Subject: hand-cranked fruit peeler for home canners

We supply orchard shops and people who bottle their own fruit. Their worst job is ripe peaches: the peelers we can buy tear the soft skin. We want a hand-cranked peeler that clamps to the edge of a kitchen table, for peaches with the stone in and for apples. We expect to sell 4,000 a year.

It should take whole fruit of 60 to 80 mm. One fruit should need no more than eight turns of the handle, always the same way round, and the machine should then be ready for the next without resetting. Peel should be under 2 mm thick. If skin is left at either end, the cap should be no wider than 30 mm. Peel should drop past the table edge, into a bowl.

Table tops run from 18 to 35 mm thick. Peeling should take no more than 25 N at the handle. People push fruit on with up to 100 N and lean on the handle just as hard, and a clamp tightened by fingers alone has to hold. The machine should weigh no more than 2.5 kg and, parked, fit a carton of 300 x 300 x 160 mm inside.

It will be covered in juice, wiped with a damp cloth and oiled by its owner. Nothing that touches fruit may be painted or rust. The blade must come off with ordinary tools for sharpening. It stays out on show in farmhouse kitchens, so the works should be open to view and handsome.

Our maker is a general metal-goods works with a machine shop, presses, welding and painting. It buys in mouldings, castings, forgings, sintered parts, springs, woodwork, plating and heat treatment.

The designer's answer:

**Getting round a soft, round fruit**

An 80 mm peach has to be stripped in eight turns without tearing. I spin the fruit on a fork and move a blade from one end to the other. A carriage on a lead screw would do this with 80 mm of travel. But at the ends of the fruit the skin faces along the fork, where such a blade meets it badly, and the carriage must be brought back each time. I choose a turntable whose axis crosses the fork's at a right angle. It carries the blade round the fruit, square to the skin, and on round to the start with the handle still turning the same way.

The ratios follow from the strip. A 25 mm disc blade cutting 1.3 mm deep into an 80 mm fruit leaves a strip 2 × √(2 × 1.3 / (1/12.5 + 1/40)) = 10 mm wide. If the fruit turns 26.7 times per turn of the table, the blade advances π × 80 / 26.7 = 9.4 mm each time, so the strips just overlap. With the fork geared 3:1 from the handle, that takes 8.9 turns, which is too many. At 4:1 (44 teeth on 11) it takes 6.67, which a 9-tooth pinion on the turntable's 60 crown teeth gives.

**Making the disc slice**

A fixed blade drags on ripe skin, so the disc is driven. The simplest drive is a fixed gear at the turntable's centre, with a pinion on the knife spindle rolling round it. That gives 22/9 = 2.4 knife turns per fruit, which is hardly any slicing. So the centre gear gets its own shaft through the turntable, driven from the handle's wheel by an idler wheel behind it. The knife then makes 4 × 22/9 × (1 + 0.15/4) = 10.1 turns per handle turn. Its rim travels 0.8 m while 1.0 m of skin passes.

The knife arm hinges on the turntable 24 mm from the axis, and the hinge line runs through the gear mesh, so the teeth stay engaged as the arm rocks. With the arm upright the edge lies within 0.3 mm of the fork's height. The arm leans back about 8° on a 60 mm fruit and 16° on an 80 mm one. A spring of 1 mm stainless wire with 22.75 coils, about 0.75 N/mm, pulls it in. I estimate 3.5 to 4.6 N at the fruit.

Depth is set by a guard whose hood rides on the fruit. The knife's rim stands 1.1 mm proud of it, which gives peel of 1.3 to 1.5 mm as the arm leans. The edge therefore never reaches a stone.

After the far end, a tail on the arm climbs a fixed cam behind the turntable. This tips the arm back 39°, and it passes behind the fork through an open bay in the frame. The cam's rise is a 60° ramp. Its fall is spread over 148°, so that the handle can also be turned back.

**Holding it over a table edge**

I call x the fork's direction, y up, and z the turntable's axis, which lies level and points away from the table. The fork is at z = 124 mm and the table edge at 42.5 mm, so even an 80 mm fruit hangs 41 mm outside the edge and its peel can fall.

The handle's radius is 62 mm. More would ease the effort, but at its lowest the knob is already only 28 mm above the table top, which is finger room.

The clamp takes an M10 thumbscrew. Finger torque of 2 N m gives about 2 / (0.2 × 0.010) = 1,000 N. At the bracket's lower corner that force has a 30 mm lever. A bare 5.5 mm back, about 23 mm wide, would see some 250 MPa, so I use ductile iron and run an 11 mm round rib along the back, which brings the inner face down to about 100 MPa.

Pushing fruit on with 100 N twists the clamp on the table by 100 × (0.124 − 0.0245) = 10 N m. A jaw 27 mm wide would need friction near 0.6 to hold that, and I reckon on 0.2 for varnish. So the jaw is a plate 108 mm wide, milled hollow so that it stands on two edges and doesn't rock. They lie 50 mm to either side of the screw and hold 0.2 × 1,000 × 0.050 = 10 N m, while the screw's tip takes the sideways push. With 600 N on one edge the plate sees about 90 MPa. The crank passes the plate's end at 28 mm, which is still finger room.

The frame is one grey iron casting with both shaft yokes. A welded frame would need its four bearing plates lined up after welding; here each pair of bores is reamed in line.

Four stainless spring tines bow to 17 mm across, to bite into a core or open round a stone. They flex outward from the hub, and its fluted stem backs them against inward load.

**Building 4,000 a year**

Frame, bracket, cam, turntable and both large wheels are sand cast, with draft, fillets and 1.5 mm of stock on machined faces. The wheels' spokes are hearts, since they are on show, and the openings save mass. The crank arm blocks a hob, so the crank wheel's teeth are milled, with round roots for the cutter. The fork pinion shares its odd module of 2.25 and is sintered, teeth included. The other small gears are hobbed from turned blanks.

The arm (42CrMo4) and guard are precision cast and tinned, and only the sole of the arm's tail is hardened. Shafts and the stud are turned, with knurled press seats that carry the torque. The knife is turned, broached, hardened and ground; the knob is turned beech. I buy two M5 screws for the bracket, an M4 each for cam and guard, and the M3 knife nut.

Assembly starts with bracket, cam and idler wheel on the frame. The arm is built up with its spindle, knife and guard and pinned to the turntable, which is set on the cam's hub. A bronze sleeve pressed down through both holds it there. Next come the crank with its shaft and pinion, the centre shaft, the fork, the spring and last the thumbscrew.

**Where it stands**

The changes named below aren't in the model yet: it still has the old cam fall, tines, jaw and hinge pins, and its thumbscrew has no pad.

- **Fruit size:** 60 to 80 mm is met by the arm's travel. A stone 19 mm thick opens each tine 6 mm at its narrow end, at about 980 MPa, where hard 301 wire bears some 1,200. One 25 mm across would ask for 9 mm and 1,470 MPa, so the tines must be made springier; larger stones are then to be tested. Fruit is centred by eye, as the fork has no collar.
- **Turns:** met, at 6.67, one way, with no resetting.
- **Peel thickness:** met by geometry, at 1.3 to 1.5 mm. Whether ripe skin stays whole is to be tested.
- **Caps:** missed at the stem end. I estimate that the knife comes down 32° to 46° past the fork. Even at 32°, an 80 mm fruit keeps a cap of 80 × sin 32° = 42 mm. A shorter fall on the cam would drop the knife onto the empty tines. The blossom end is cleared. For a 30 mm cap the knife must land within 22° of the fork on an 80 mm fruit, as 80 × sin 22° = 30 mm, and within 30° on a 60 mm one. The cam's fall and the shape of the tines have to be worked out together for that, and a steeper fall may stop the handle from turning back.
- **Peel into a bowl:** the fruit hangs clear, but peel may catch in the open gears. To be tested.
- **Table tops:** met, at 15 to 40 mm. Thinner tops need packing, and the bare screw marks soft wood, so it still needs a pad.
- **Handle effort:** to be tested. 25 N at the knob leaves at most 25 × 62 / 4 / 40 = 9.7 N at the skin of an 80 mm fruit.
- **100 N on the handle:** at the knob's middle, with the handle at the top, the shaft's 7 mm seat sees 100 × 41.5 / 33.7 = 123 MPa and the knob pin about 145 MPa. Even soft, C45 yields near 340 MPa and C10C near 200, so this is met by sum there. With the handle level and the works jammed, the same push is to be tested. The clamp then sees 100 × (0.1225 − 0.0385) = 8.4 N m of tipping, and holds 1,000 × (0.0385 − 0.0245) = 14 N m.
- **100 N on the fork:** the frame holds. Beside the drive shaft's bore it sees 100 × 63.5 / (11 × 6.3² / 6) = 87 MPa, or about 100 MPa with its rounded edges, and common grey iron bears 200. Tipping the clamp takes 10 N m of roughly 50 available. Twisting it on the table needs friction of 0.2, which dry varnish should just give. That leaves no margin, and a varnished top wet with juice may slip. The jaw needs a wider stance or a face with more grip before release. To be tested.
- **Mass and carton:** met, at about 2.1 kg and 230 x 256 x 140 mm, with the handle up and the arm parked. The wide jaw accounts for 0.15 kg of that.
- **Fruit contact:** fork and knife are stainless. The guard has only 10 µm of tin and rubs on every fruit, so its wear is to be tested. Should it wear through, the guard must be stainless. Gear flanks lose their paint, so rust between oilings is to be tested too.
- **Blade removal:** met, with a screwdriver and a 5.5 mm socket, as the nut sits in the knife's dish. The guard's screw needs fresh thread locker each time.

Two weak spots remain in the return. The arm clears the tines by about 3.5 mm, but a cam ramp cast 0.8 mm low would leave about 0.9 mm, so it must be milled or gauged. And the cam must be kept greased: a dry one stops the handle when it is turned back. Leaning on it with 100 N puts up to 100 × 0.062 × 60/9 = 41 N m on the turntable and, at the tail's 23 mm radius, 1,800 N on the arm. The nearer 3 mm hinge pin takes most of that, at some 230 MPa in shear, and soft 304 yields near 120. Thicker or harder pins have to be worked out, and that stall needs a test too.

design.py (build123d, millimetres) builds the pieces and their assembly, and ends with product, the parts list, where each made piece names the folder of its shop programs. Its other words: bodies: what moves as one, the first standing still; joins: how the copies of a body hold; joints: a tree, each at 0 in the pose drawn; holds_by: the pair that keeps a setting, or hand, or load; stops: copies that meet at the end of a range; couples: gears, screws, belts and cables; followers: pushed along until they touch; springs: their two ends; order: each copy with the way it comes from, and how far; show: about six seconds of the product at work; stands: false if it is held, hung or bolted down; mounted: what a wall, door or bench holds; comes_out: pulls right out; planet: wheels on a carrier; yearly: how many are made in a year; spec: the ratings, loads, sizes and flows of such a product. Part 1 of 2:

FILE: design.py
"""Clamp-on fruit parer with a turntable and a geared rotary knife."""
from collections import namedtuple
from math import acos, cos, pi, radians, sin, sqrt, tan

from build123d import *


DRAFT = 1.5
STOCK = 1.5  # on cast faces that are machined
SPOT = 1.5  # depth of a spot face
PLAY, PIVOT_PLAY = 0.1, 0.06  # off a journal in a reamed bore; less where a large wheel runs on one short bore
TIGHT = 0.012  # on a seat in a reamed bore; its knurl stands about 0.1 higher and bites in
FLOAT = 0.3  # at a thrust face, before it is coated
EDGE = 0.4  # chamfer on turned pieces

# Gears. The fruit turns 26.7 times for each turn of the turntable, so that the knife's strips overlap.
# The crank wheel's flanks also bear, at a right angle, on the gabled tops of the lower wheel's teeth.
Gear = namedtuple("Gear", "module teeth face bore shift backlash round_root", defaults=(0, 0, False))
PRESSURE_ANGLE, V_FLANK = 20, 30  # crown teeth and gables have the flanks of a stock V cutter
CRANK_WHEEL = Gear(2.25, 44, 6, 7, 0.2, 0.5, round_root=True)
FORK_PINION = Gear(2.25, 11, 6.5, 5, 0.4, round_root=True)
LOWER_WHEEL = Gear(2.5, 38, 7, 8, -0.3, 0.4)
LOWER_PINION = Gear(2.5, 11, 6.5, 7, 0.2)
DRIVE_PINION = Gear(1.75, 9, 6, 7, 0.4)
CENTRE_GEAR = Gear(2, 22, 4, 7, backlash=0.2)
SPINDLE_PINION = Gear(2, 9, 4, 4, 0.3)
GABLE_R, GABLE_Z, GABLE_SLOPE = 46, -2.2, 25  # where the valley between two gables starts, and how it falls outward
FORK_BOSS, DRIVE_BOSS, LOWER_BOSS, CENTRE_BOSS = (14, 2), (11.5, 3), (16, 5), (16, 1.5)  # hubs: diameter, length
CENTRE_BEVEL, DRIVE_BEVEL = (5, 1.2), (1.5, 1.5)  # the knife arm passes over the drive pinion's bevel

# Frame: the turntable's axis is x = y = 0
DRIVE_Z, FORK_Z, STUD_X = 60.5, 124, 61
DRIVE_D, FORK_D, CENTRE_D, STUD_SEAT_D, STUD_SEAT_L = 8, 6, 8, 6, 11
FRONT_Y, PARTING_Y, WEB_T = -8, 7.5, 4
UPRIGHT_X, OUTER_X, TOP_Z, BAR_T = 98, 104.5, 137, 6.5
DRIVE_LEG_X, FORK_LEG_X, LEG_T = 63, 66.5, 5
SILL_Z, POST_X, PAD_Z = 53, (53, 73), 27
BEAM_Z, CAM_Z = 13.5, 23  # underside and top of the beam below the turntable
THRUST_D, SEAT_D, PAD_D, PAD_CENTRE_Z = 22, 36, 40, 37  # spot faces; the sleeve's seat is wider than the lower pinion
WEB_SCALLOPS = [((69, 122), -1), ((80.5, 118), -0.5), ((90, 106), 1.3), ((87.5, 95.5), 2.4), ((86, 80.5), 0.8), ((76, 75.5), 1.5), ((66, 64), 0)]  # cusp, depth
WEB_BOSS, PIP, PIP_D = (76, 66.5), (102, 132), 3

# Clamp
CLAMP_X, CLAMP_W, CLAMP_BELLY_W, CLAMP_T = 84, 24, 27, 5.5
CLAMP_BACK = [(FRONT_Y, 49.5), (-44, 50), (-98, 48.5), (-152, 57)]  # y, z along its top
JAW_Y, NUT_Y, NUT_T, NUT_W, RIB_D = -101, CLAMP_BACK[-1][0], 10, 22, 11
JAW_W, JAW_T, JAW_L = 108, 7, 40  # the fixed jaw's plate, so wide that friction of 0.2 keeps it from twisting on the table
JAW_H, JAW_HOLLOW, JAW_HOLLOW_W, JAW_R, JAW_ROOT_R = 42.5, 0.5, JAW_W + 1, 7, 2  # the jaw is milled hollow, and stands on its two edges
THUMB_D, THUMB_PITCH, THUMB_Z, THUMB_L, THUMB_TIP_Y, THUMB_TURN = 10, 1.5, 24.5, 39, -123, 22
THUMB_THREAD_L, THUMB_TIP, WING_T, WING_SPAN, WING_L = 36.5, 1, 5, 33, 20
BOLTS = [(CLAMP_X + side * 5.5, 34) for side in (-1, 1)]  # x, z of two ISO 4762 M5 screws
BOLT_D, BOLT_L, BOLT_HOLE_D, BOLT_SEAT_D, FOOT_T = 5, 25, 5.5, 10, 9
BOLT_Y = PARTING_Y + WEB_T / 2 - SPOT

# Wheels and crank
HEARTS, BAND_W, NECK_W, SPOKE_T, RIM_W, WHEEL_HUB_D = 6, 3.6, 8, 5, 9.5, 16
BEAD_W, BEAD_H = 3.5, 4  # stiffens the lower wheel's rim from below
HEART = [(10, 0), (11.5, 3), (24.5, 10.3), (33, 4), (31.2, 0)]  # half an opening, in a rim of radius HEART_RIM
HEART_RIM = 40
CRANK_X, LOWER_Z = 110.5, 9  # mid planes of the two wheels
CRANK_R, CRANK_RISE, CRANK_T, CRANK_W, CRANK_EYE_D = 62, 18, 7, 11, 15  # the crank arm
KNOB_L, KNOB_D, KNOB_NECK_D, KNOB_BORE, KNOB_HEAD_D, KNOB_RECESS, KNOB_SEAT_D = 35, 22, 13, 6.5, 10, 3, 5
STUD_HEAD_D, STUD_HEAD_H = 14, 2.5
CRANK_HUB = (CRANK_X - OUTER_X - FLOAT, 9)  # how far a hub stands below and above the mid plane
LOWER_HUB = (LOWER_Z - STUD_HEAD_H - FLOAT / 2, BEAM_Z - LOWER_Z - FLOAT / 2)

# Fork
TINES, TINE_D, TINE_R, TINE_TURN, TINE_POINT = 4, 2, 4.4, 40, 0.6
TINE_HOLE_D = TINE_D + 0.1  # room for tin-silver solder
HUB_D, HUB_L, STEM_D, STEM_L = 13, 7, 6.6, 32
HUB_BORE, HUB_SEAT_L = 5, 5.5
TINE_PATH = [(9, -2, 30), (28, 30, 8), (2, -50, 20), (3, 42, 8), (1, 0, 0)]  # straight, then bend and its radius

# Turntable: heights from its floor
TABLE_Z, TABLE_D, FLOOR_T, TABLE_HUB_D, TABLE_PARTING = 45.5, 120, 4, 20, -1
CROWN_TEETH, CROWN_IN_D, CROWN_LIP, CROWN_ROOT, CROWN_TIP = 60, 107, 2, 3.3, 7.7
CROWN_SLOT, CROWN_SLOPE = 2, 3  # the gaps have a square root and deepen outward, for 0.7 of backlash along the whole tooth
TABLE_TURN = 23 * 360 / CROWN_TEETH
WINDOW_R, WINDOW_D, WINDOW_AT, WINDOW_STEP = 36, 14.5, 112, 33
HINGE_R, HINGE_H, LUG_Y, LUG_T, LUG_D = 24, 9.5, 27.3, 5, 12
PIN_HEAD, PIN_HOLE_D, PIN_SEAT_D, PIN_SEAT_L = (5.5, 1.5), 3.5, 3, 5.5
STOP_X = 28  # end of the slot for the arm's tail
HATCH_X, HATCH_D = 33, 26  # with the knife off, the spindle and its pinion drop out through this
EYE, EYE_D, EYE_TILT, EYE_TURN = (-17, -33, 8.5), 3, 10, -25  # the spring's eye is drilled through its horn
SLEEVE_D, SLEEVE_SEAT_D, SLEEVE_FLANGE_D, SLEEVE_FLANGE_T, SLEEVE_TOP, SLEEVE_NOSE = 12, 11, 18, 1.5, 52.5, 1.5
TABLE_HUB = (15, SLEEVE_TOP - SLEEVE_FLANGE_T - FLOAT - TABLE_Z)  # the sleeve's flange holds it down

# Knife arm: x away from the fruit, y along the hinge, z up the spindle
LEAN, REST_LEAN, FULL_LEAN = 39, -3, 44  # on the cam, on its stop, and pulled back by hand onto its heels
SPINDLE_X, SPINDLE_D, ARM_T, BEARING_D = 8, 5, 6, 11.5
BEARINGS = [(3.5, 11.5), (52, 60.5)]
CHEEK_Y, CHEEK_T, TAIL_T = 27, 6.5, 4.5
TAIL_Y = CHEEK_Y - CHEEK_T + TAIL_T / 2
HEEL = (14, -0.5)  # x, z
HORN, GUARD_SCREW = (-19, 39), (-10.5, 53.5)  # y, z
HORN_H, HORN_CAP_Y = 3.5, -23
FOLLOWER, FOLLOWER_R, SOLE_L = (-13, -25.5), 3, 11  # x, z of the lobe under the tail's toe, which rides on the cam's fall
KNIFE_D, KNIFE_H, KNIFE_FOOT_D, KNIFE_FLOOR_D, KNIFE_DISH, KNIFE_BELLY = 25, 8.5, 10, 12, 4.5, 1
SQUARE, SQUARE_D, SQUARE_L, KNIFE_SQUARE, KNIFE_SQUARE_R, KNIFE_BORE = 3.2, 4.2, 2.4, 3.3, 0.5, 3.4  # the spindle's square drives the knife
KNIFE_NUT_D, KNIFE_NUT_AF, KNIFE_NUT_H, KNIFE_PITCH, KNIFE_THREAD_L = 3, 5.5, 2.4, 0.5, 3.8  # ISO 4032 M3
GUARD_T, HOOD_H, HOOD_T, HOOD_LEAN, SLIT, PEEL = 4, 6.5, 2.5, 3.5, 1.5, 1.1  # the peel is 1.3 to 1.5 thick, as the arm leans
GUARD_BAR, GUARD_LUG, GUARD_LUG_Y, GUARD_PLAY = (39, 44.5), 3, 9, 0.15  # two lugs on the arm hold the guard's bar between them
KNIFE_Z = BEARINGS[1][1] + FLOAT
HOOD_Z, HOOD_R = KNIFE_Z + KNIFE_H + SLIT, KNIFE_D / 2 - PEEL
SPRING_D, SPRING_WIRE, SPRING_COILS, SPRING_FREE = 9, 1, 22.75, 55  # its loops stand at a right angle
SCREW_D, SCREW_L, SCREW_HOLE_D = 4, 10, 4.3  # M4, for the guard and the cam

# Lift cam
CAM_D, CAM_T, CAM_FOOT, CAM_TRACK, CAM_HUB_D, CAM_SCREW_X, CAM_SEAT_D = 41, 4, 2, (20, 29), 18, 14.5, 8
CAM_FALL, CAM_RISE = (-60, 88), 203  # the fall starts past the fork and flattens out, so that the crank can also be turned back
RISE_W, RISE_L, RISE_LAND, RISE_INSET, RISE_SLOPE, RISE_SKEW = 16, 11, 7, 1.5, 60, 10  # the rise is skewed toward the oncoming tail
CAM_HUB_H = TABLE_Z - TABLE_HUB[0] - CAM_Z

TABLE = Pos(0, 0, TABLE_Z) * Rot(0, 0, TABLE_TURN)
ARM = TABLE * Pos(HINGE_R, 0, HINGE_H) * Rot(0, LEAN, 0)
CAM_TOP = (ARM * Pos(FOLLOWER[0], 0, FOLLOWER[1])).position.Z - FOLLOWER_R - CAM_Z
SPRING_HOOKS = [(TABLE * Pos(EYE) * Rot(0, 0, EYE_TURN) * Pos(3.5, 0, 1)).position, (ARM * Pos(SPINDLE_X, *HORN)).position]  # centres of its two loops
SPRING_WAY = (SPRING_HOOKS[1] - SPRING_HOOKS[0]).normalized()
SPRING_ENDS = [hook + SPRING_WAY * side * (SPRING_D - SPRING_WIRE) / 2 for hook, side in zip(SPRING_HOOKS, (-1, 1))]
SPRING_L = (SPRING_ENDS[1] - SPRING_ENDS[0]).length
CENTRE_Z = SLEEVE_TOP + CENTRE_BOSS[1]
LOWER_PINION_Z = BEAM_Z - SLEEVE_NOSE - FLOAT - LOWER_PINION.face

# Shafts and pins, as (diameter, length) steps. The TIGHT seats are knurled, and carry the torque.
DRIVE_SHAFT = [(DRIVE_PINION.bore + TIGHT, DRIVE_PINION.face + DRIVE_BOSS[1]), (DRIVE_D - PLAY, OUTER_X - DRIVE_LEG_X + 2 * FLOAT), (CRANK_WHEEL.bore + TIGHT, sum(CRANK_HUB))]
FORK_SHAFT = [(HUB_BORE + TIGHT, HUB_SEAT_L), (FORK_D - PLAY, OUTER_X - FORK_LEG_X + 2 * FLOAT), (FORK_PINION.bore + TIGHT, FORK_PINION.face + FORK_BOSS[1])]
CENTRE_SHAFT = [(LOWER_PINION.bore + TIGHT, LOWER_PINION.face + LOWER_BOSS[1]), (CENTRE_D - PLAY, SLEEVE_TOP - LOWER_PINION_Z - LOWER_PINION.face), (CENTRE_GEAR.bore + TIGHT, CENTRE_GEAR.face + CENTRE_BOSS[1])]
SPINDLE = [(SPINDLE_PINION.bore + TIGHT, SPINDLE_PINION.face), (SPINDLE_D - PLAY, KNIFE_Z - BEARINGS[0][0] + FLOAT), (SQUARE_D, SQUARE_L), (KNIFE_NUT_D, KNIFE_THREAD_L + 1.2)]
STUD = [(STUD_HEAD_D, STUD_HEAD_H), (LOWER_WHEEL.bore - PIVOT_PLAY, BEAM_Z - STUD_HEAD_H), (STUD_SEAT_D + TIGHT, STUD_SEAT_L)]
KNOB_PIN = [(KNOB_HEAD_D, KNOB_RECESS), (KNOB_BORE - 0.5, KNOB_L - KNOB_RECESS + 2 * FLOAT), (KNOB_SEAT_D + TIGHT, CRANK_T)]
PIVOT_PIN = [PIN_HEAD, (PIN_HOLE_D - 2 * PLAY, LUG_Y + LUG_T + 1 - CHEEK_Y), (PIN_SEAT_D + TIGHT, PIN_SEAT_L)]
SLEEVE = [(SLEEVE_FLANGE_D, SLEEVE_FLANGE_T), (SLEEVE_D - PIVOT_PLAY, SLEEVE_TOP - SLEEVE_FLANGE_T - CAM_Z), (SLEEVE_SEAT_D + TIGHT, CAM_Z - BEAM_Z + SLEEVE_NOSE)]


def polar(r, angle):
    return r * cos(angle), r * sin(angle)


def tip_radius(gear):
    return gear.module * (gear.teeth / 2 + 1 + gear.shift)


def gear_outline(gear):
    """Involute teeth, the first on +x."""
    pitch_r, pressure, tip_r = gear.module * gear.teeth / 2, radians(PRESSURE_ANGLE), tip_radius(gear)
    base_r, root_r = pitch_r * cos(pressure), tip_r - 2.25 * gear.module
    thick = gear.module * (pi / 2 + 2 * gear.shift * tan(pressure)) - gear.backlash
    foot_r = max(base_r, root_r + (1 if gear.round_root else 0.3))

    def flank(r):
        roll = acos(min(base_r / r, 1))
        return polar(r, thick / 2 / pitch_r + tan(pressure) - pressure - tan(roll) + roll)

    with BuildLine() as tooth:
        if gear.round_root:
            TangentArc(polar(root_r, pi / gear.teeth), flank(foot_r), tangent=polar(1, pi / gear.teeth - pi / 2))
        else:
            Polyline(polar(root_r, pi / gear.teeth), flank(root_r), flank(foot_r))
        ThreePointArc(flank(foot_r), flank((2 * foot_r + tip_r) / 3), flank(tip_r))
        mirror(about=Plane.XZ)
        Line(flank(tip_r), (flank(tip_r)[0], -flank(tip_r)[1]))
    return Face(Wire([place * edge for place in PolarLocations(0, gear.teeth) for edge in tooth.edges()]))


def turned(outline):
    """A body of revolution about z, from its (radius, z) outline."""
    with BuildPart() as piece:
        with BuildSketch(Plane.XZ):
            Polygon(*outline, align=None)
        revolve(axis=Axis.Z)
    return piece.part


def shaft(steps, bore=0):
    """A stepped shaft standing on z = 0, chamfered at both ends."""
    with BuildPart() as piece:
        z = 0
        for d, length in steps:
            with BuildSketch(Plane.XY.offset(z)):
                Circle(d / 2)
            extrude(amount=length)
            z += length
        ends = piece.edges().filter_by(GeomType.CIRCLE).group_by(Axis.Z)
        chamfer(ends[0] + ends[-1], EDGE)
        if bore:
            Hole(bore / 2)
    return piece.part


def frame_casting():
    """Flat-backed: the web lies in the parting, and the walls rise from it."""
    drive_x, fork_x, outer_x, pad_x = DRIVE_LEG_X - SPOT, FORK_LEG_X - SPOT, OUTER_X + SPOT, CLAMP_X + CLAMP_W / 2
    drive_top, fork_foot, beam = DRIVE_Z + 9.5, FORK_Z - 6, BEAM_Z - STOCK
    parting = Plane.XZ.offset(-PARTING_Y)
    with BuildPart() as frame:
        with BuildSketch(parting) as walls:
            Polygon((outer_x, TOP_Z), (fork_x, TOP_Z), (fork_x, fork_foot), (FORK_LEG_X + LEG_T, fork_foot), (FORK_LEG_X + LEG_T, TOP_Z - BAR_T),
                    (UPRIGHT_X, TOP_Z - BAR_T), (UPRIGHT_X, SILL_Z), (DRIVE_LEG_X + LEG_T, SILL_Z), (DRIVE_LEG_X + LEG_T, drive_top), (drive_x, drive_top),
                    (drive_x, TABLE_Z - 2), (POST_X[0], TABLE_Z - 10), (POST_X[0], CAM_Z - 0.5), (23, CAM_Z - 0.5), (19, CAM_Z + 2), (-11, CAM_Z + 2),
                    (-11, beam), (10, beam), (13, BEAM_Z + 1), (POST_X[0] - 3, BEAM_Z + 1), (POST_X[0], beam), (POST_X[1] - 3, beam), (POST_X[1], PAD_Z),
                    (pad_x, PAD_Z), (pad_x + 1, SILL_Z - 12), (outer_x, SILL_Z - 8), align=None)
        extrude(amount=PARTING_Y - FRONT_Y + SPOT, taper=DRAFT)
        front = frame.faces().sort_by(Axis.Y)[0].edges()
        fillet([front.sort_by_distance((x + 2, FRONT_Y, z))[0] for x, z in ((FORK_LEG_X, fork_foot), (DRIVE_LEG_X, drive_top))], 8)
        fillet(frame.edges().filter_by(lambda e: e.center().Y < PARTING_Y - 1), 1.8)
        extrude(frame.faces().sort_by(Axis.Y)[-1], amount=WEB_T / 2)
        with BuildSketch(parting):
            with BuildLine():
                for (a, depth), (b, _) in zip(WEB_SCALLOPS, WEB_SCALLOPS[1:]):
                    SagittaArc(a, b, depth)
                Polyline(b, (66, 58), (78, 64.5), (85.5, 65))
                ThreePointArc((85.5, 65), (89, 75.5), (100, 78))
                Line((100, 78), (100, 114))
                ThreePointArc((100, 114), (92, 114.5), (86, 120))
                Polyline((86, 120), (77, 126), (73, 133), (69, 133), WEB_SCALLOPS[0][0])
            make_face()
        extrude(amount=WEB_T / 2, both=True)
        with BuildSketch(parting), Locations(WEB_BOSS):
            Circle(3.5)
        extrude(amount=-10, taper=DRAFT)
        fillet(frame.faces().sort_by(Axis.Y)[-1].edges(), 2.5)
        with Locations((PIP[0], FRONT_Y - SPOT + 1, PIP[1])):
            Sphere(PIP_D / 2 + 0.3)
    return frame.part


def make_frame():
    spots = [(Plane.YZ.offset(x), (0, z), THRUST_D, way) for z, leg in ((DRIVE_Z, DRIVE_LEG_X), (FORK_Z, FORK_LEG_X)) for x, way in ((leg, -1), (OUTER_X, 1))]
    spots += [(Plane.XY.offset(BEAM_Z), (x, 0), SEAT_D, -1) for x in (0, STUD_X)]
    spots += [(Plane.XY.offset(CAM_Z), (0, 0), CAM_D + 8, 1), (Plane.XZ.offset(-FRONT_Y), (CLAMP_X, PAD_CENTRE_Z), PAD_D, 1)]
    with BuildPart() as frame:
        add(frame_casting())
        for plane, at, d, way in spots:
            with BuildSketch(plane), Locations(at):
                Circle(d / 2)
            extrude(amount=3 * way, mode=Mode.SUBTRACT)
        for z, d in ((DRIVE_Z, DRIVE_D), (FORK_Z, FORK_D)):
            with Locations(Pos(OUTER_X, 0, z) * Rot(0, 90, 0)):
                Hole(d / 2)
        with Locations((0, 0, CAM_Z)):
            Hole(SLEEVE_SEAT_D / 2)
        with Locations((CAM_SCREW_X, 0, CAM_Z)):
            Hole(SCREW_D / 2)
        with Locations(Pos(STUD_X, 0, BEAM_Z) * Rot(180, 0, 0)):
            Hole(STUD_SEAT_D / 2, STUD_SEAT_L + 2)
        with Locations(*[Pos(x, BOLT_Y + SPOT, z) * Rot(-90, 0, 0) for x, z in BOLTS]):
            CounterBoreHole(BOLT_HOLE_D / 2, BOLT_SEAT_D / 2, SPOT)
    return frame.part


def bracket_casting():
    """Parted through the rib, at x = 0."""
    root, crest, dip, corner = CLAMP_BACK
    under = [(y, z - CLAMP_T) for y, z in CLAMP_BACK]
    nut_foot = THUMB_Z - NUT_W / 2
    with BuildPart() as rib:
        with BuildLine(Plane.YZ) as spine:
            FilletPolyline((crest[0] + 2, crest[1] - 6.5), (crest[0] - 14, crest[1] - 1.5), (dip[0], dip[1] - 0.5), (NUT_Y + 0.5, corner[1] - 0.5), (NUT_Y + 1.5, THUMB_Z + 16), (NUT_Y + 7, THUMB_Z + 5), radius=7)
        with BuildSketch(Plane(spine.wire() @ 0, z_dir=spine.wire() % 0)):
            Circle(RIB_D / 2)
        sweep(path=spine.wire())
        with BuildSketch(Plane.YZ):
            Polygon(*[(y, z - 3) for y, z in (root, crest, dip)], (NUT_Y + 3, corner[1] - 3), (NUT_Y + 3, 0), (root[0], 0), align=None)
        extrude(amount=RIB_D, both=True, mode=Mode.SUBTRACT)
    with BuildPart() as bracket:
        with BuildSketch(Plane.YZ) as side:
            Polygon((FRONT_Y + STOCK, PAD_Z + 1), (FRONT_Y + STOCK, root[1]), crest, dip, corner, (NUT_Y, nut_foot - 1), (NUT_Y + NUT_T, nut_foot - 1), (NUT_Y + NUT_T, under[3][1] - 1.5),
                    (JAW_Y - STOCK, under[2][1]), (JAW_Y - STOCK, -1), (JAW_Y + JAW_T + 1.5, -1), (JAW_Y + JAW_T + 2.5, under[2][1]), under[1], (FRONT_Y - FOOT_T, under[0][1]), (FRONT_Y - FOOT_T, PAD_Z + 1), align=None)
            bends = [side.vertices().sort_by_distance(p)[0] for p in (crest, dip, under[1])]
            corners = side.vertices().filter_by(lambda v: v.Y > 40 and v.X < FRONT_Y and v not in bends)
            fillet(bends, 60)
            fillet([side.vertices().sort_by_distance(v)[0] for v in corners], 2.5)
        extrude(amount=CLAMP_BELLY_W / 2 + 1, both=True, taper=DRAFT)
        with BuildSketch():
            with BuildLine():
                flank = ThreePointArc((CLAMP_W / 2, 0), (CLAMP_BELLY_W / 2, JAW_Y + 20), (NUT_W / 2, NUT_Y - 1))
                Line(flank @ 0, (0, 0))
                Line(flank @ 1, (0, NUT_Y - 1))
                mirror(about=Plane.YZ)
            make_face()
        extrude(amount=corner[1] + 1, both=True, mode=Mode.INTERSECT)
        fillet(bracket.faces().filter_by(GeomType.CYLINDER).sort_by(SortBy.AREA)[-2:].edges(), 1)
        for y, z, w, r in ((JAW_Y, 4, CLAMP_BELLY_W, 8), (NUT_Y, nut_foot, NUT_W, 10)):
            with BuildSketch(Plane.XZ.offset(-y)), Locations((0, z)):
                Rectangle(2 * w, 2 * r)
                RectangleRounded(w + 0.2, 4 * r, r, align=(Align.CENTER, Align.MIN), mode=Mode.SUBTRACT)
            extrude(amount=NUT_T + 1, both=True, mode=Mode.SUBTRACT)
        add(rib.part)
        add(jaw_plate())
    return bracket.part

def jaw_plate():
    """Lies across the end of the bracket's finger, and is drafted from the parting. The extra stock makes up for the draft."""
    with BuildPart() as plate:
        with BuildSketch(Plane.YZ), Locations((JAW_Y - 2 * STOCK, 0)):
            Rectangle(JAW_T + 2 * STOCK, JAW_L, align=(Align.MIN, Align.MIN))
        extrude(amount=JAW_W / 2, both=True, taper=DRAFT)
        fillet(plate.edges().filter_by(lambda e: abs(e.center().X) > JAW_W / 3 and e.length < JAW_L / 2), 5)
    return plate.part


def jaw_cut(y, width):
    """The room in front of the fixed jaw, with round corners and a round root."""
    with BuildPart() as cut:
        with BuildSketch(Plane.XY.offset(-1)), Locations((0, y)):
            RectangleRounded(width, 3 * JAW_R, JAW_R, align=(Align.CENTER, Align.MAX))
        extrude(amount=JAW_H + 1)
        fillet(cut.edges().group_by(Axis.Z)[-1], JAW_ROOT_R)
    return cut.part

def make_bracket():
    with BuildPart() as bracket:
        add(bracket_casting())
        split(bisect_by=Plane.XZ.offset(-FRONT_Y))
        add(jaw_cut(JAW_Y, 2 * JAW_W), mode=Mode.SUBTRACT)
        add(jaw_cut(JAW_Y + JAW_HOLLOW, JAW_HOLLOW_W), mode=Mode.SUBTRACT)
        with Locations(Pos(0, NUT_Y + NUT_T + 1, THUMB_Z) * Rot(-90, 0, 0)):
            Hole(THUMB_D / 2, NUT_T + 6)
        with Locations(*[Pos(x - CLAMP_X, FRONT_Y, z) * Rot(-90, 0, 0) for x, z in BOLTS]):
            Hole(BOLT_D / 2, FOOT_T + 1)
    return bracket.part


def thumbscrew_casting(stock=STOCK):
    """The shank stands on z = 0, and the wings lie in the parting, y = 0."""
    half, top, r = WING_SPAN / 2, THUMB_L + WING_L, THUMB_D / 2
    with BuildPart() as screw:
        with BuildSketch(Plane.XZ) as wings:
            Polygon((0, THUMB_L), (r - 1.5, THUMB_L), (r + 1.5, THUMB_L + 5.5), (half + 3.5, top - 6), (half - 4.5, top + 2), (0, top - 6.5), align=None)
            mirror(about=Plane.YZ)
            fillet(wings.vertices().filter_by(lambda v: v.Y > THUMB_L + 1), 5)
        extrude(amount=WING_T / 2, both=True)
        fillet(screw.edges().filter_by(lambda e: abs(e.center().Y) > 1), 1)
        add(turned([(0, -stock), (r + stock, -stock), (r + stock, THUMB_L - 5), (r, THUMB_L - 2), (r, THUMB_L + 1), (1.5, THUMB_L + 7), (0, THUMB_L + 7)]))
    return screw.part


def make_thumbscrew():
    with BuildPart() as screw:
        add(thumbscrew_casting(0))
        chamfer(screw.faces().sort_by(Axis.Z)[0].edges(), THUMB_TIP)
    return screw.part


def wheel(gear, hub, first_heart, side, stock):
    """A rim on six heart-shaped spokes, parted at z = 0. Stock lies on the hub, the tips, and the side that meets the other wheel."""
    rim_r, hub = tip_radius(gear) - RIM_W, [h + stock for h in hub]
    points = [Vector(p) * (rim_r / HEART_RIM) for p in HEART]
    with BuildSketch() as heart:
        with BuildLine():
            way = (0, 1)
            for a, b in zip(points, points[1:]):
                way = TangentArc(a, b, tangent=way) % 1
            mirror(about=Plane.XZ)
        make_face()
    band = offset(heart.sketch, BAND_W)
    with BuildSketch() as windows:
        Circle(rim_r)
        Circle(points[2].X, mode=Mode.SUBTRACT)
        with PolarLocations(0, HEARTS, first_heart):
            add(band, mode=Mode.SUBTRACT)
            with Locations((rim_r, 0)):
                Rectangle(4 * BAND_W, NECK_W, mode=Mode.SUBTRACT)
        fillet(windows.vertices(), 1.2)
        with PolarLocations(0, HEARTS, first_heart):
            add(heart.sketch)
    with BuildPart() as piece:
        with BuildSketch():
            Circle(rim_r + 2.5)
            add(windows.sketch, mode=Mode.SUBTRACT)
        extrude(amount=SPOKE_T / 2, both=True)
        fillet(piece.edges().filter_by(lambda e: abs(e.center().Z) > 1 and e.length < 4 * rim_r), 1.4)
        with BuildSketch(Plane.XY.offset(-side * gear.face / 2)):
            Circle(tip_radius(gear) + stock) if stock else add(gear_outline(gear))
            Circle(rim_r + 1.6, mode=Mode.SUBTRACT)
        extrude(amount=gear.face + stock, dir=(0, 0, side))
        add(turned([(0, -hub[0]), (WHEEL_HUB_D / 2 - 0.2, -hub[0]), (WHEEL_HUB_D / 2, 0), (WHEEL_HUB_D / 2 - 0.3, hub[1]), (0, hub[1])]))
    return piece.part


def crank_plan():
    with BuildSketch() as plan:
        with Locations((0, CRANK_R)):
            Circle(CRANK_EYE_D / 2)
            Rectangle(CRANK_W, CRANK_R - tip_radius(CRANK_WHEEL) + RIM_W + 3.5, align=(Align.CENTER, Align.MAX))
    return plan.sketch


def crank_arm(stock=0):
    """Rises from the rim along +y, clear of the teeth."""
    foot, under, end = tip_radius(CRANK_WHEEL) - RIM_W, CRANK_RISE - CRANK_T, CRANK_R + CRANK_EYE_D
    with BuildPart() as arm:
        extrude(crank_plan(), amount=CRANK_RISE + stock, taper=DRAFT)
        with BuildSketch(Plane.YZ) as side:
            Polygon((foot - 4, 0), (foot + 2.5, 0), (foot + 2.5, under), (end, under), (end, CRANK_RISE + stock), (CRANK_R - 10 + stock, CRANK_RISE + stock), (CRANK_R - 11, CRANK_RISE - 1), (foot - 4, CRANK_RISE - 1), align=None)
            fillet(side.vertices().sort_by_distance((foot - 4, CRANK_RISE))[0], 9)
            fillet(side.vertices().sort_by_distance((foot + 2.5, under))[0], 3)
        extrude(amount=CRANK_EYE_D, both=True, mode=Mode.INTERSECT)
    return arm.part


def crank_casting(stock=STOCK):
    with BuildPart() as casting:
        add(wheel(CRANK_WHEEL, CRANK_HUB, 90, -1, stock))
        add(crank_arm(stock))
    return casting.part


def make_crank_wheel():
    with BuildPart() as piece:
        add(crank_casting(0))
        Hole(CRANK_WHEEL.bore / 2)
        with Locations((0, CRANK_R)):
            Hole(KNOB_SEAT_D / 2)
    return piece.part


def lower_casting(stock=STOCK):
    r, z = tip_radius(LOWER_WHEEL) - RIM_W, -LOWER_WHEEL.face / 2 - BEAD_H
    with BuildPart() as casting:
        add(wheel(LOWER_WHEEL, LOWER_HUB, -10, 1, stock))
        add(turned([(r + 0.1, 0), (r + BEAD_W + 0.3, 0), (r + BEAD_W, z), (r + 0.4, z)]))
    return casting.part


def gable_valley(height=10):
    """Falls outward along +x, and ends in a scallop on the rim."""
    r = height * tan(radians(V_FLANK))
    back = r * tan(radians(V_FLANK)) * tan(radians(GABLE_SLOPE))
    side = sqrt(r ** 2 - back ** 2)
    with BuildPart() as valley:
        add(turned([(0, 0), (r, height), (0, height)]))
        extrude(Face(Wire.make_polygon([(0, 0, 0), (-back, side, height), (-back, -side, height)])), amount=7, dir=(1, 0, -tan(radians(GABLE_SLOPE))))
    return Pos(GABLE_R, 0, GABLE_Z) * valley.part


def make_lower_wheel():
    with BuildPart() as piece:
        add(lower_casting(0))
        Hole(LOWER_WHEEL.bore / 2)
        with PolarLocations(0, LOWER_WHEEL.teeth, 180 / LOWER_WHEEL.teeth):
            add(gable_valley(), mode=Mode.SUBTRACT)
    return piece.part


def pinion(gear, boss=(0, 0), bevel=(EDGE, EDGE)):
    """Teeth from z = 0 up, bevelled at the top where the blank is turned; the hub lies below them."""
    r = tip_radius(gear)
    with BuildPart() as piece:
        extrude(gear_outline(gear), amount=gear.face, dir=(0, 0, 1))
        if bevel:
            add(turned([(0, 0), (r + bevel[0], 0), (r + bevel[0], gear.face - 2 * bevel[1]), (r - bevel[0], gear.face), (0, gear.face)]), mode=Mode.INTERSECT)
        if boss[1]:
            Cylinder(boss[0] / 2, boss[1], align=(Align.CENTER, Align.CENTER, Align.MAX))
        Hole(gear.bore / 2)
    return piece.part


def make_fork_pinion():
    return pinion(FORK_PINION, FORK_BOSS, bevel=None)


def make_drive_pinion():
    return pinion(DRIVE_PINION, DRIVE_BOSS, DRIVE_BEVEL)


def make_lower_pinion():
    return pinion(LOWER_PINION, LOWER_BOSS)


def make_centre_gear():
    return pinion(CENTRE_GEAR, CENTRE_BOSS, CENTRE_BEVEL)


def make_spindle_pinion():
    return pinion(SPINDLE_PINION)


def make_drive_shaft():
    return shaft(DRIVE_SHAFT)


def make_fork_shaft():
    return shaft(FORK_SHAFT)


def make_centre_shaft():
    return shaft(CENTRE_SHAFT)


def make_spindle():
    with BuildPart() as spindle:
        add(shaft(SPINDLE))
        with BuildSketch(Plane.XY.offset(SPINDLE[0][1] + SPINDLE[1][1])):
            Circle(SPINDLE_D)
            Rectangle(SQUARE, SQUARE, mode=Mode.SUBTRACT)
        extrude(amount=SQUARE_L, mode=Mode.SUBTRACT)
    return spindle.part


def make_wheel_stud():
    return shaft(STUD)


def make_knob_pin():
    return shaft(KNOB_PIN)


def make_pivot_pin():
    return shaft(PIVOT_PIN)


def make_sleeve():
    return shaft(SLEEVE, bore=CENTRE_D)


def knob_curve():
    """Radius and z along the knob, from its neck to its end."""
    with BuildLine() as curve:
        neck = Line((KNOB_NECK_D / 2, 0), (KNOB_NECK_D / 2, 6))
        waist = TangentArc(neck @ 1, (KNOB_NECK_D / 2 + 2.5, KNOB_L / 2), tangent=(0, 1))
        belly = TangentArc(waist @ 1, (KNOB_D / 2, KNOB_L - 9), tangent=waist % 1)
        TangentArc(belly @ 1, (KNOB_HEAD_D / 2 + 1.5, KNOB_L), tangent=belly % 1)
    return curve.edges().sort_by(Axis.Y)


def make_knob():
    with BuildPart() as knob:
        with BuildSketch(Plane.XZ):
            with BuildLine():
                add(curve := knob_curve())
                Polyline(curve[-1] @ 1, (0, KNOB_L), (0, 0), curve[0] @ 0)
            make_face()
        revolve(axis=Axis.Z)
        with Locations((0, 0, KNOB_L)):
            CounterBoreHole(KNOB_BORE / 2, KNOB_HEAD_D / 2 + 0.5, KNOB_RECESS)
    return knob.part


def hub_casting():
    """A lug for each tine, and a fluted stem that bears the tines at their neck. They are free to spring outward round a stone."""
    straight, bend, _ = TINE_PATH[0]
    with BuildPart() as hub:
        with BuildSketch():
            Circle(HUB_D / 2)
            with PolarLocations(HUB_D / 2, TINES, 180 / TINES):
                Circle(2, mode=Mode.SUBTRACT)
        extrude(amount=HUB_L)
        Cylinder(STEM_D / 2, HUB_L + STEM_L, align=(Align.CENTER, Align.CENTER, Align.MIN))
        with PolarLocations(TINE_R, TINES), Locations(Pos(0, 0, straight + 0.5) * Rot(0, bend, 0)):
            Cylinder(TINE_HOLE_D / 2, STEM_L, align=(Align.CENTER, Align.CENTER, Align.MIN), mode=Mode.SUBTRACT)
    return hub.part


def make_fork_hub():
    with BuildPart() as hub:
        add(hub_casting())
        with Locations(Rot(180, 0, 0)):
            Hole(HUB_BORE / 2, HUB_SEAT_L + 1)
            with PolarLocations(TINE_R, TINES):
                Hole(TINE_HOLE_D / 2, HUB_L + 1)
    return hub.part


def make_tine():
    """Runs along y from its root, and bows toward +x."""
    with BuildPart() as tine:
        with BuildLine() as path:
            at, way = Vector(0, 0), Vector(0, 1)
            for straight, bend, radius in TINE_PATH:
                at = Line(at, at + way * straight) @ 1
                if bend:
                    arc = JernArc(at, way, radius, -bend)
                    at, way = arc @ 1, arc % 1
        with BuildSketch(Plane.XZ):
            Circle(TINE_D / 2)
        sweep(path=path.line)
        chamfer(tine.faces().filter_by(GeomType.PLANE).sort_by(Axis.Y)[-1].edges(), TINE_POINT)
    return tine.part


def spring_horn():
    """A fin that rises from the turntable's floor to the spring's eye, which lies over its origin."""
    top = EYE[2] + 3.5
    with BuildPart() as horn:
        with BuildSketch(Plane.XY.offset(TABLE_PARTING)), Locations((-5, 0)):
            RectangleRounded(19, 5, 2)
        extrude(amount=top + 1 - TABLE_PARTING, taper=2)
        with BuildSketch(Plane.XZ) as side:
            Polygon((-16, TABLE_PARTING), (5, TABLE_PARTING), (5, top), (-3.5, top), (-16, 1), align=None)
            fillet(side.vertices().group_by(Axis.Y)[-1], 4)
        extrude(amount=5, both=True, mode=Mode.INTERSECT)
    return horn.part


def turntable_casting(stock=STOCK):
    """The floor's top is z = 0; the knife arm stands on +x."""
    r, inner, hub = TABLE_D / 2, CROWN_IN_D / 2, TABLE_HUB_D / 2
    below, above = -TABLE_HUB[0] - stock, TABLE_HUB[1] + stock
    with BuildPart() as table:
        with BuildSketch(Plane.XZ) as section:
            Polygon((0, below), (hub - 0.5, below), (hub + 1, -FLOOR_T), (r - FLOOR_T - CROWN_LIP, -FLOOR_T), (r, TABLE_PARTING if stock else CROWN_LIP), (r - 0.2, CROWN_TIP + stock),
                    (inner, CROWN_TIP + stock), (inner - 0.3, CROWN_ROOT), (inner - 6, 0), (hub + 0.5, 0), (hub - 0.5, above), (0, above), align=None)
            fillet(section.vertices().sort_by_distance((inner - 6, 0))[0], 6)
        revolve(axis=Axis.Z)
        with BuildSketch() as windows:
            with PolarLocations(WINDOW_R, 1, WINDOW_AT):
                Rectangle(12, 14)
                with Locations((-12.5, 0), (12.5, 0), (0, -13.5), (0, 13.5)):
                    Circle(8, mode=Mode.SUBTRACT)
            with PolarLocations(WINDOW_R, 3, WINDOW_AT + WINDOW_STEP, 3 * WINDOW_STEP):
                Circle(WINDOW_D / 2)
            with PolarLocations(18, 2, 146, 150):
                Circle(4.5)
            Polygon((STOP_X - stock, TAIL_Y - 4), (STOP_X - stock, TAIL_Y + 3.5), (15, TAIL_Y + 3.5), (14, 41), (4, 42), (0, 29), (-7, 26), (-7, 17), align=None)
            with Locations((HATCH_X, 0)):
                Circle(HATCH_D / 2)
            with PolarLocations(43.5, 1, -114):
                SlotOverall(22, 5.5, rotation=90)
        extrude(amount=FLOOR_T + 1, both=True, mode=Mode.SUBTRACT)
        with BuildSketch(Plane.XY.offset(TABLE_PARTING)), Locations(*[(HINGE_R, side * (LUG_Y + LUG_T / 2 - 0.3)) for side in (-1, 1)]):
            Rectangle(LUG_D + 1, LUG_T + 1.4)
        extrude(amount=HINGE_H + LUG_D / 2 - TABLE_PARTING, taper=DRAFT)
        fillet(table.edges().filter_by(Axis.Y).group_by(Axis.Z)[-1], LUG_D / 2 - 0.2)
        add(Pos(EYE[:2]) * Rot(0, 0, EYE_TURN) * spring_horn())
    return table.part


def make_turntable():
    slope, top = tan(radians(V_FLANK)), CROWN_TIP + 1
    with BuildPart() as gap:
        with BuildSketch(Plane.YZ.offset(CROWN_IN_D / 2)):
            Polygon((0, CROWN_ROOT), (CROWN_SLOT / 2, CROWN_ROOT), (CROWN_SLOT / 2, CROWN_ROOT + CROWN_SLOT / 2 / slope), ((top - CROWN_ROOT) * slope, top), (0, top), align=None)
            mirror(about=Plane.YZ)
        extrude(amount=7, dir=(1, 0, -tan(radians(CROWN_SLOPE))), both=True)
    with BuildPart() as table:
        add(turntable_casting(0))
        Hole(SLEEVE_D / 2)
        with Locations((HINGE_R, 0, 0)):
            Box(LUG_D + 2, 2 * LUG_Y, 20, align=(Align.CENTER, Align.CENTER, Align.MIN), mode=Mode.SUBTRACT)
        with Locations(Pos(HINGE_R, 0, HINGE_H) * Rot(90, 0, 0)):
            Hole(PIN_HOLE_D / 2)
        with Locations(Pos(EYE) * Rot(0, 0, EYE_TURN) * Rot(EYE_TILT - 90, 0, 0)):
            Cylinder(EYE_D / 2, 8, mode=Mode.SUBTRACT)
        with PolarLocations(0, CROWN_TEETH, 180 / CROWN_TEETH):
            add(gap.part, mode=Mode.SUBTRACT)
    return table.part


def cam_rise(stock):
    """A flat ramp that reaches out past the track, so that the back of the arm's tail slides up its face."""
    with BuildPart() as rise:
        with BuildSketch(Plane.XY.offset(-stock)), Locations((-RISE_INSET, -RISE_LAND)):
            RectangleRounded(RISE_W, RISE_L, 2, align=Align.MIN)
        extrude(amount=CAM_TOP + 2 * stock, taper=DRAFT)
        split(bisect_by=Plane(Pos(0, 0, CAM_TOP) * Rot(-RISE_SLOPE, 0, 0)), keep=Keep.BOTTOM)
    return Rot(0, 0, CAM_RISE) * Pos(CAM_TRACK[0], 0) * Rot(0, 0, RISE_SKEW) * rise.part


def cam_casting(stock=STOCK):
    """The track on which the arm's tail rides, and the hub that carries the turntable."""
    def angle(share):
        return CAM_FALL[0] + (CAM_FALL[1] - CAM_FALL[0]) * share

    def track(share):
        """Across the track, that share of the way up the fall."""
        height = CAM_FOOT - 0.2 + (CAM_TOP - CAM_FOOT + 0.2) * share ** 3
        with BuildSketch(Plane.XZ.rotated((0, 0, angle(share)))) as section:
            Polygon((CAM_TRACK[0] - 0.6, 1), (CAM_TRACK[1] + 0.6, 1), (CAM_TRACK[1], height), (CAM_TRACK[0], height), align=None)
        return section.sketch

    over = (1 + STOCK / (CAM_TOP - CAM_FOOT)) ** (1 / 3)  # the fall runs on up through the stock
    with BuildPart() as cam:
        with BuildSketch(Plane.XY.offset(-stock)):
            Circle(CAM_TRACK[1] + 1.5)
            Polygon((0, 0), *[polar(CAM_D * 2, radians(a)) for a in (CAM_RISE, CAM_FALL[0] - 3)], align=None, mode=Mode.SUBTRACT)
        extrude(amount=CAM_FOOT + stock, taper=DRAFT)
        for d, height in ((CAM_D, CAM_T), (CAM_HUB_D + 0.8, CAM_HUB_H + stock)):
            with BuildSketch(Plane.XY.offset(-stock)):
                Circle(d / 2)
            extrude(amount=height + stock, taper=DRAFT)
        fall = [track(over * k / 12) for k in range(13)]
        loft(fall)
        revolve(fall[-1], Axis.Z, CAM_RISE - 5 - angle(over))
        add(cam_rise(stock))
        split(bisect_by=Plane.XY.offset(CAM_TOP + stock), keep=Keep.BOTTOM)
    return cam.part


def make_cam():
    with BuildPart() as cam:
        add(cam_casting(0))
        Hole(SLEEVE_D / 2)
        with Locations((CAM_SCREW_X, 0, CAM_T)):
            CounterBoreHole(SCREW_HOLE_D / 2, CAM_SEAT_D / 2, SPOT)
    return cam.part

def arm_casting():
    (foot, low), (high, top) = BEARINGS
    under, over = HORN[1] - HORN_H / 2, HORN[1] + HORN_H / 2
    with BuildPart() as arm:
        with BuildSketch(Plane.YZ.offset(SPINDLE_X)) as plate:
            Polygon((8, top - 1), (11.5, 52), (11.5, 12), (17, foot + 5), (17, foot + 1), (-19, foot + 1), (-19, foot + 5), (-11, 12), (-10, 29), (-15, under),
                    (HORN_CAP_Y, under), (HORN_CAP_Y, over), (-10, over), (-16.5, 51), (-17.5, top - 1), align=None)
            fillet(plate.vertices().filter_by(lambda v: v.Y > 10 and v.X > HORN[0]), 4)
            Polygon((5.5, low - 1), (5.5, high + 1), (-4.5, high + 1), (-4.5, 46), (-6.5, 35), (-4.5, low - 1), align=None, mode=Mode.SUBTRACT)
        extrude(amount=ARM_T / 2, both=True)
        fillet(arm.edges().filter_by(lambda e: abs(e.center().X - SPINDLE_X) > 1), 1)
        with BuildSketch(Plane.YZ.offset(SPINDLE_X)), Locations((HORN_CAP_Y, under - 0.3)):  # keeps the spring on
            RectangleRounded(3, HORN_H + 3, 1.2, align=(Align.CENTER, Align.MIN))
        extrude(amount=ARM_T / 2 + 0.5, both=True)
        with BuildSketch(Plane.YZ.offset(SPINDLE_X)):
            with Locations((GUARD_LUG_Y, GUARD_BAR[0] - GUARD_PLAY - GUARD_LUG / 2), (GUARD_LUG_Y, GUARD_BAR[1] + GUARD_PLAY + GUARD_LUG / 2)):
                RectangleRounded(GUARD_LUG + 1, GUARD_LUG, 0.8)
        extrude(amount=ARM_T / 2 + GUARD_LUG)
        for bottom, upper in BEARINGS:
            with BuildSketch(Plane.XY.offset(bottom)), Locations((SPINDLE_X, 0)):
                Circle(BEARING_D / 2)
            extrude(amount=upper - bottom)
        with BuildSketch(Plane.XZ), Locations((4.5, foot + 2.7)):
            RectangleRounded(11, 4.5, 1.5)
        extrude(amount=CHEEK_Y - 1, both=True)
        for y in (CHEEK_Y, CHEEK_T - CHEEK_Y):
            with BuildSketch(Plane.XZ.offset(-y)) as cheek:
                Polygon((-4.5, -4.5), (4.5, -4.5), HEEL, (11.5, 9.5), (-1, 9), (-4.5, 3), align=None)
                fillet(cheek.vertices(), 2.5)
            extrude(amount=CHEEK_T)
        with BuildSketch(Plane.XZ.offset(CHEEK_T - CHEEK_Y)):
            with BuildLine():
                ThreePointArc((-3.5, 0), (-1.5, -12), (-9.5, -18))
                lobe = CenterArc(FOLLOWER, FOLLOWER_R, 180, 90 + LEAN)
                Polyline((-9.5, -18), (-16.5, -19.5), lobe @ 0)
                sole = PolarLine(lobe @ 1, SOLE_L, LEAN)  # lies flat on the top of the cam
                TangentArc(sole @ 1, (3.5, -7.5), tangent=sole % 1)
                Polyline((3.5, -7.5), (3.5, 0), (-3.5, 0))
            make_face()
        extrude(amount=-TAIL_T)
    return arm.part


def make_knife_arm():
    with BuildPart() as arm:
        add(arm_casting())
        with Locations((SPINDLE_X, 0, 0)):
            Hole(SPINDLE_D / 2)
        with Locations(Rot(90, 0, 0)):
            Hole(PIN_SEAT_D / 2)
        with Locations(Pos(SPINDLE_X, *GUARD_SCREW) * Rot(0, 90, 0)):
            Hole(SCREW_D / 2)
    return arm.part


def knife_bowl():
    """Radius and z of the bowl's outside, from its foot to the cutting edge."""
    return SagittaArc((KNIFE_FOOT_D / 2, 0), (KNIFE_D / 2, KNIFE_H), -KNIFE_BELLY)


def make_knife():
    """The hollow face is the bevel, and meets the outside in the cutting edge."""
    floor = KNIFE_H - KNIFE_DISH
    with BuildPart() as knife:
        with BuildSketch(Plane.XZ):
            with BuildLine():
                add(bowl := knife_bowl())
                Polyline(bowl @ 1, (KNIFE_FLOOR_D / 2, floor), (KNIFE_BORE / 2, floor), (KNIFE_BORE / 2, 0), bowl @ 0)
            make_face()
        revolve(axis=Axis.Z)
        with BuildSketch():
            RectangleRounded(KNIFE_SQUARE, KNIFE_SQUARE, KNIFE_SQUARE_R)
        extrude(amount=floor, mode=Mode.SUBTRACT)
    return knife.part


def hood(wall=0):
    """The half cone over the knife's inner rim, or the room inside it."""
    cone = turned([(0, HOOD_Z), (HOOD_R - wall, HOOD_Z), (HOOD_R - HOOD_LEAN - wall, HOOD_Z + HOOD_H), (0, HOOD_Z + HOOD_H)])
    return Pos(SPINDLE_X, 0) * split(cone, Plane.YZ, Keep.BOTTOM, mode=Mode.PRIVATE)


def guard_casting():
    """In the arm's coordinates: a hook round the knife, the hood, and a bar across the arm's back."""
    back, top, (under, over) = Plane.YZ.offset(SPINDLE_X + ARM_T / 2), HOOD_Z + HOOD_H, GUARD_BAR
    with BuildPart() as guard:
        with BuildSketch(back) as hook:
            with BuildLine():
                Polyline((-9.5, 62.5), (-9.5, 59), (-6.5, 56), (-6.5, over + 1.5), (-5, over), (12.5, over), (12.5, under), (-12.5, under), (-12.5, 44), (-16.5, 53))
                ThreePointArc((-16.5, 53), (-18.5, 69), (-9, top))
                Polyline((-9, top), (HOOD_T + HOOD_LEAN - HOOD_R, top), (HOOD_T - HOOD_R, HOOD_Z), (-KNIFE_D / 2 - 1, HOOD_Z))
                ThreePointArc((-KNIFE_D / 2 - 1, HOOD_Z), (-13.5, 66.5), (-9.5, 62.5))
            make_face()
        extrude(amount=GUARD_T)
        fillet(guard.faces().sort_by(Axis.X)[-1].edges(), 0.8)
        with BuildSketch(back):
            add(hook.sketch_local)
            with Locations((0, BEARINGS[1][1] - 0.6)):  # thicker above the arm's shoulder
                Rectangle(60, 60, align=(Align.CENTER, Align.MIN), mode=Mode.INTERSECT)
        extrude(amount=-ARM_T / 2 - 1)
        add(hood())
        add(hood(HOOD_T), mode=Mode.SUBTRACT)
    return guard.part


def make_guard():
    with BuildPart() as guard:
        add(guard_casting())
        with Locations(Pos(SPINDLE_X + ARM_T, *GUARD_SCREW) * Rot(0, 90, 0)):
            Hole(SCREW_HOLE_D / 2)
    return guard.part


def make_spring():
    r = (SPRING_D - SPRING_WIRE) / 2
    with BuildPart() as loop:
        with BuildLine(Plane.XZ):
            Line((r, SPRING_D), (r, r))
            CenterArc((0, r), r, 0, -240)
        with BuildSketch(Plane.XY.offset(SPRING_D)), Locations((r, 0)):
            Circle(0.45 * SPRING_WIRE)
        sweep()
        split(bisect_by=Plane.XY)
    with BuildPart() as spring:
        with BuildSketch(Plane.XY.offset(2 * r)):
            Circle(SPRING_D / 2)
            Circle(SPRING_D / 2 - SPRING_WIRE, mode=Mode.SUBTRACT)
        extrude(amount=SPRING_L - 4 * r)
        with Locations(Pos(), Pos(0, 0, SPRING_L) * Rot(0, 0, 360 * SPRING_COILS) * Rot(180, 0, 0)):
            add(loop.part)
    return spring.part


def make_screw(d, length, head_d, head_h, key=0, slot=0):
    with BuildPart() as screw:
        Cylinder(head_d / 2, head_h, align=(Align.CENTER, Align.CENTER, Align.MIN))
        fillet(screw.edges().sort_by(Axis.Z)[-1], d / 10 if key else head_h * 0.7)
        Cylinder(d / 2, length, align=(Align.CENTER, Align.CENTER, Align.MAX))
        chamfer(screw.edges().sort_by(Axis.Z)[0], d / 8)
        if key or slot:
            with BuildSketch(Plane.XY.offset(head_h)):
                RegularPolygon(key / 2, 6, major_radius=False) if key else Rectangle(head_d + 1, slot)
            extrude(amount=-head_h / 2, mode=Mode.SUBTRACT)
    return screw.part


def make_nut():
    with BuildPart() as nut:
        with BuildSketch():
            RegularPolygon(KNIFE_NUT_AF / 2, 6, major_radius=False)
            Circle(KNIFE_NUT_D / 2, mode=Mode.SUBTRACT)
        extrude(amount=KNIFE_NUT_H)
    return nut.part


if __name__ == "__main__":
    outward, inward = Rot(0, 90, 0), Rot(0, -90, 0)
    crank = Pos(CRANK_X, 0, DRIVE_Z) * outward
    hub = Pos(FORK_LEG_X - FLOAT, 0, FORK_Z) * inward * Rot(0, 0, TINE_TURN)
    spindle = ARM * Pos(SPINDLE_X, 0, BEARINGS[0][0] - FLOAT - SPINDLE_PINION.face)
    tine, pin, bolt = make_tine(), make_pivot_pin(), make_screw(BOLT_D, BOLT_L, 8.5, 5, key=4)
    assembly = Compound(children=[
        make_frame(),  # Frame-1
        Pos(CLAMP_X, 0, 0) * make_bracket(),  # Clamp bracket-1
        *[Pos(x, BOLT_Y, z) * Rot(-90, 0, 0) * bolt for x, z in BOLTS],  # Bracket screw
        Pos(CLAMP_X, THUMB_TIP_Y, THUMB_Z) * Rot(90, 0, 0) * Rot(0, 0, THUMB_TURN) * make_thumbscrew(),  # Thumbscrew-1
        crank * make_crank_wheel(),  # Crank wheel-1
        crank * Pos(0, CRANK_R, CRANK_RISE + FLOAT) * make_knob(),  # Knob-1
        crank * Pos(0, CRANK_R, CRANK_RISE + KNOB_L + 2 * FLOAT) * Rot(180, 0, 0) * make_knob_pin(),  # Knob pin-1
        Pos(DRIVE_LEG_X - FLOAT - DRIVE_SHAFT[0][1], 0, DRIVE_Z) * outward * make_drive_shaft(),  # Drive shaft-1
        Pos(DRIVE_LEG_X - FLOAT - DRIVE_BOSS[1], 0, DRIVE_Z) * inward * make_drive_pinion(),  # Drive pinion-1
        Pos(FORK_LEG_X - FLOAT - HUB_SEAT_L, 0, FORK_Z) * outward * make_fork_shaft(),  # Fork shaft-1
        Pos(OUTER_X + FLOAT + FORK_BOSS[1], 0, FORK_Z) * outward * Rot(0, 0, 180) * make_fork_pinion(),  # Fork pinion-1
        hub * make_fork_hub(),  # Fork hub-1
        *[hub * place * Rot(90, 0, 0) * tine for place in PolarLocations(TINE_R, TINES)],  # Tine
        Pos(STUD_X, 0, LOWER_Z) * Rot(0, 0, 180 / LOWER_WHEEL.teeth) * make_lower_wheel(),  # Lower wheel-1
        Pos(STUD_X, 0, 0) * make_wheel_stud(),  # Wheel stud-1
        Pos(0, 0, SLEEVE_TOP) * Rot(180, 0, 0) * make_sleeve(),  # Pivot sleeve-1
        Pos(0, 0, CAM_Z) * make_cam(),  # Lift cam-1
        Pos(CAM_SCREW_X, 0, CAM_Z + CAM_T - SPOT) * make_screw(SCREW_D, SCREW_L, 7, 4, key=3),  # Cam screw-1
        Pos(0, 0, LOWER_PINION_Z) * make_lower_pinion(),  # Lower pinion-1
        Pos(0, 0, LOWER_PINION_Z - LOWER_BOSS[1]) * make_centre_shaft(),  # Centre shaft-1
        Pos(0, 0, CENTRE_Z) * Rot(0, 0, TABLE_TURN) * make_centre_gear(),  # Centre gear-1
        TABLE * make_turntable(),  # Turntable-1
        ARM * make_knife_arm(),  # Knife arm-1
        *[ARM * Rot(side * 90, 0, 0) * Pos(0, 0, -CHEEK_Y - PIN_HEAD[1] - PIVOT_PIN[1][1]) * pin for side in (-1, 1)],  # Pivot pin
        spindle * make_spindle(),  # Spindle-1
        spindle * make_spindle_pinion(),  # Spindle pinion-1
        ARM * Pos(SPINDLE_X, 0, KNIFE_Z) * make_knife(),  # Knife-1
        ARM * Pos(SPINDLE_X, 0, KNIFE_Z + KNIFE_H - KNIFE_DISH) * make_nut(),  # Knife nut-1
        ARM * make_guard(),  # Guard-1
        ARM * Pos(SPINDLE_X + ARM_T / 2 + GUARD_T, *GUARD_SCREW) * outward * make_screw(SCREW_D, SCREW_L, 8, 2.4, slot=1.2),  # Guard screw-1
        Location(Plane(SPRING_ENDS[0], x_dir=SPRING_WAY.cross(Vector(0, 0, 1)), z_dir=SPRING_WAY)) * make_spring(),  # Arm spring-1
    ])


def made(folder, material, finish):
    return {"folder": folder, "material": material, "finish": finish}


def put(copies, way, travel):
    return {"put": copies.split(", "), "from": way, "travel": travel}


X, Y, Z = Vector(1, 0, 0), Vector(0, 1, 0), Vector(0, 0, 1)
ARM_X, ARM_Y, ARM_Z = Plane(ARM).x_dir, Plane(ARM).y_dir, Plane(ARM).z_dir
JAPAN, GEAR_PAINT, TIN = "#3a322e paint", "#5c5145 paint", "#a39a8c tin"
TINE_COPIES = [f"Tine-{k + 1}" for k in range(TINES)]
SWEEP = -DRIVE_PINION.teeth / CROWN_TEETH
CENTRE_RATIO = CRANK_WHEEL.teeth / LOWER_PINION.teeth
thread = [{"male": True, "d": THUMB_D, "pitch": THUMB_PITCH, "from": [0, 0, 0], "to": [0, 0, THUMB_THREAD_L]}]

product = {
    "name": "Clamp-on fruit parer with a rotary knife",
    "yearly": 4000,
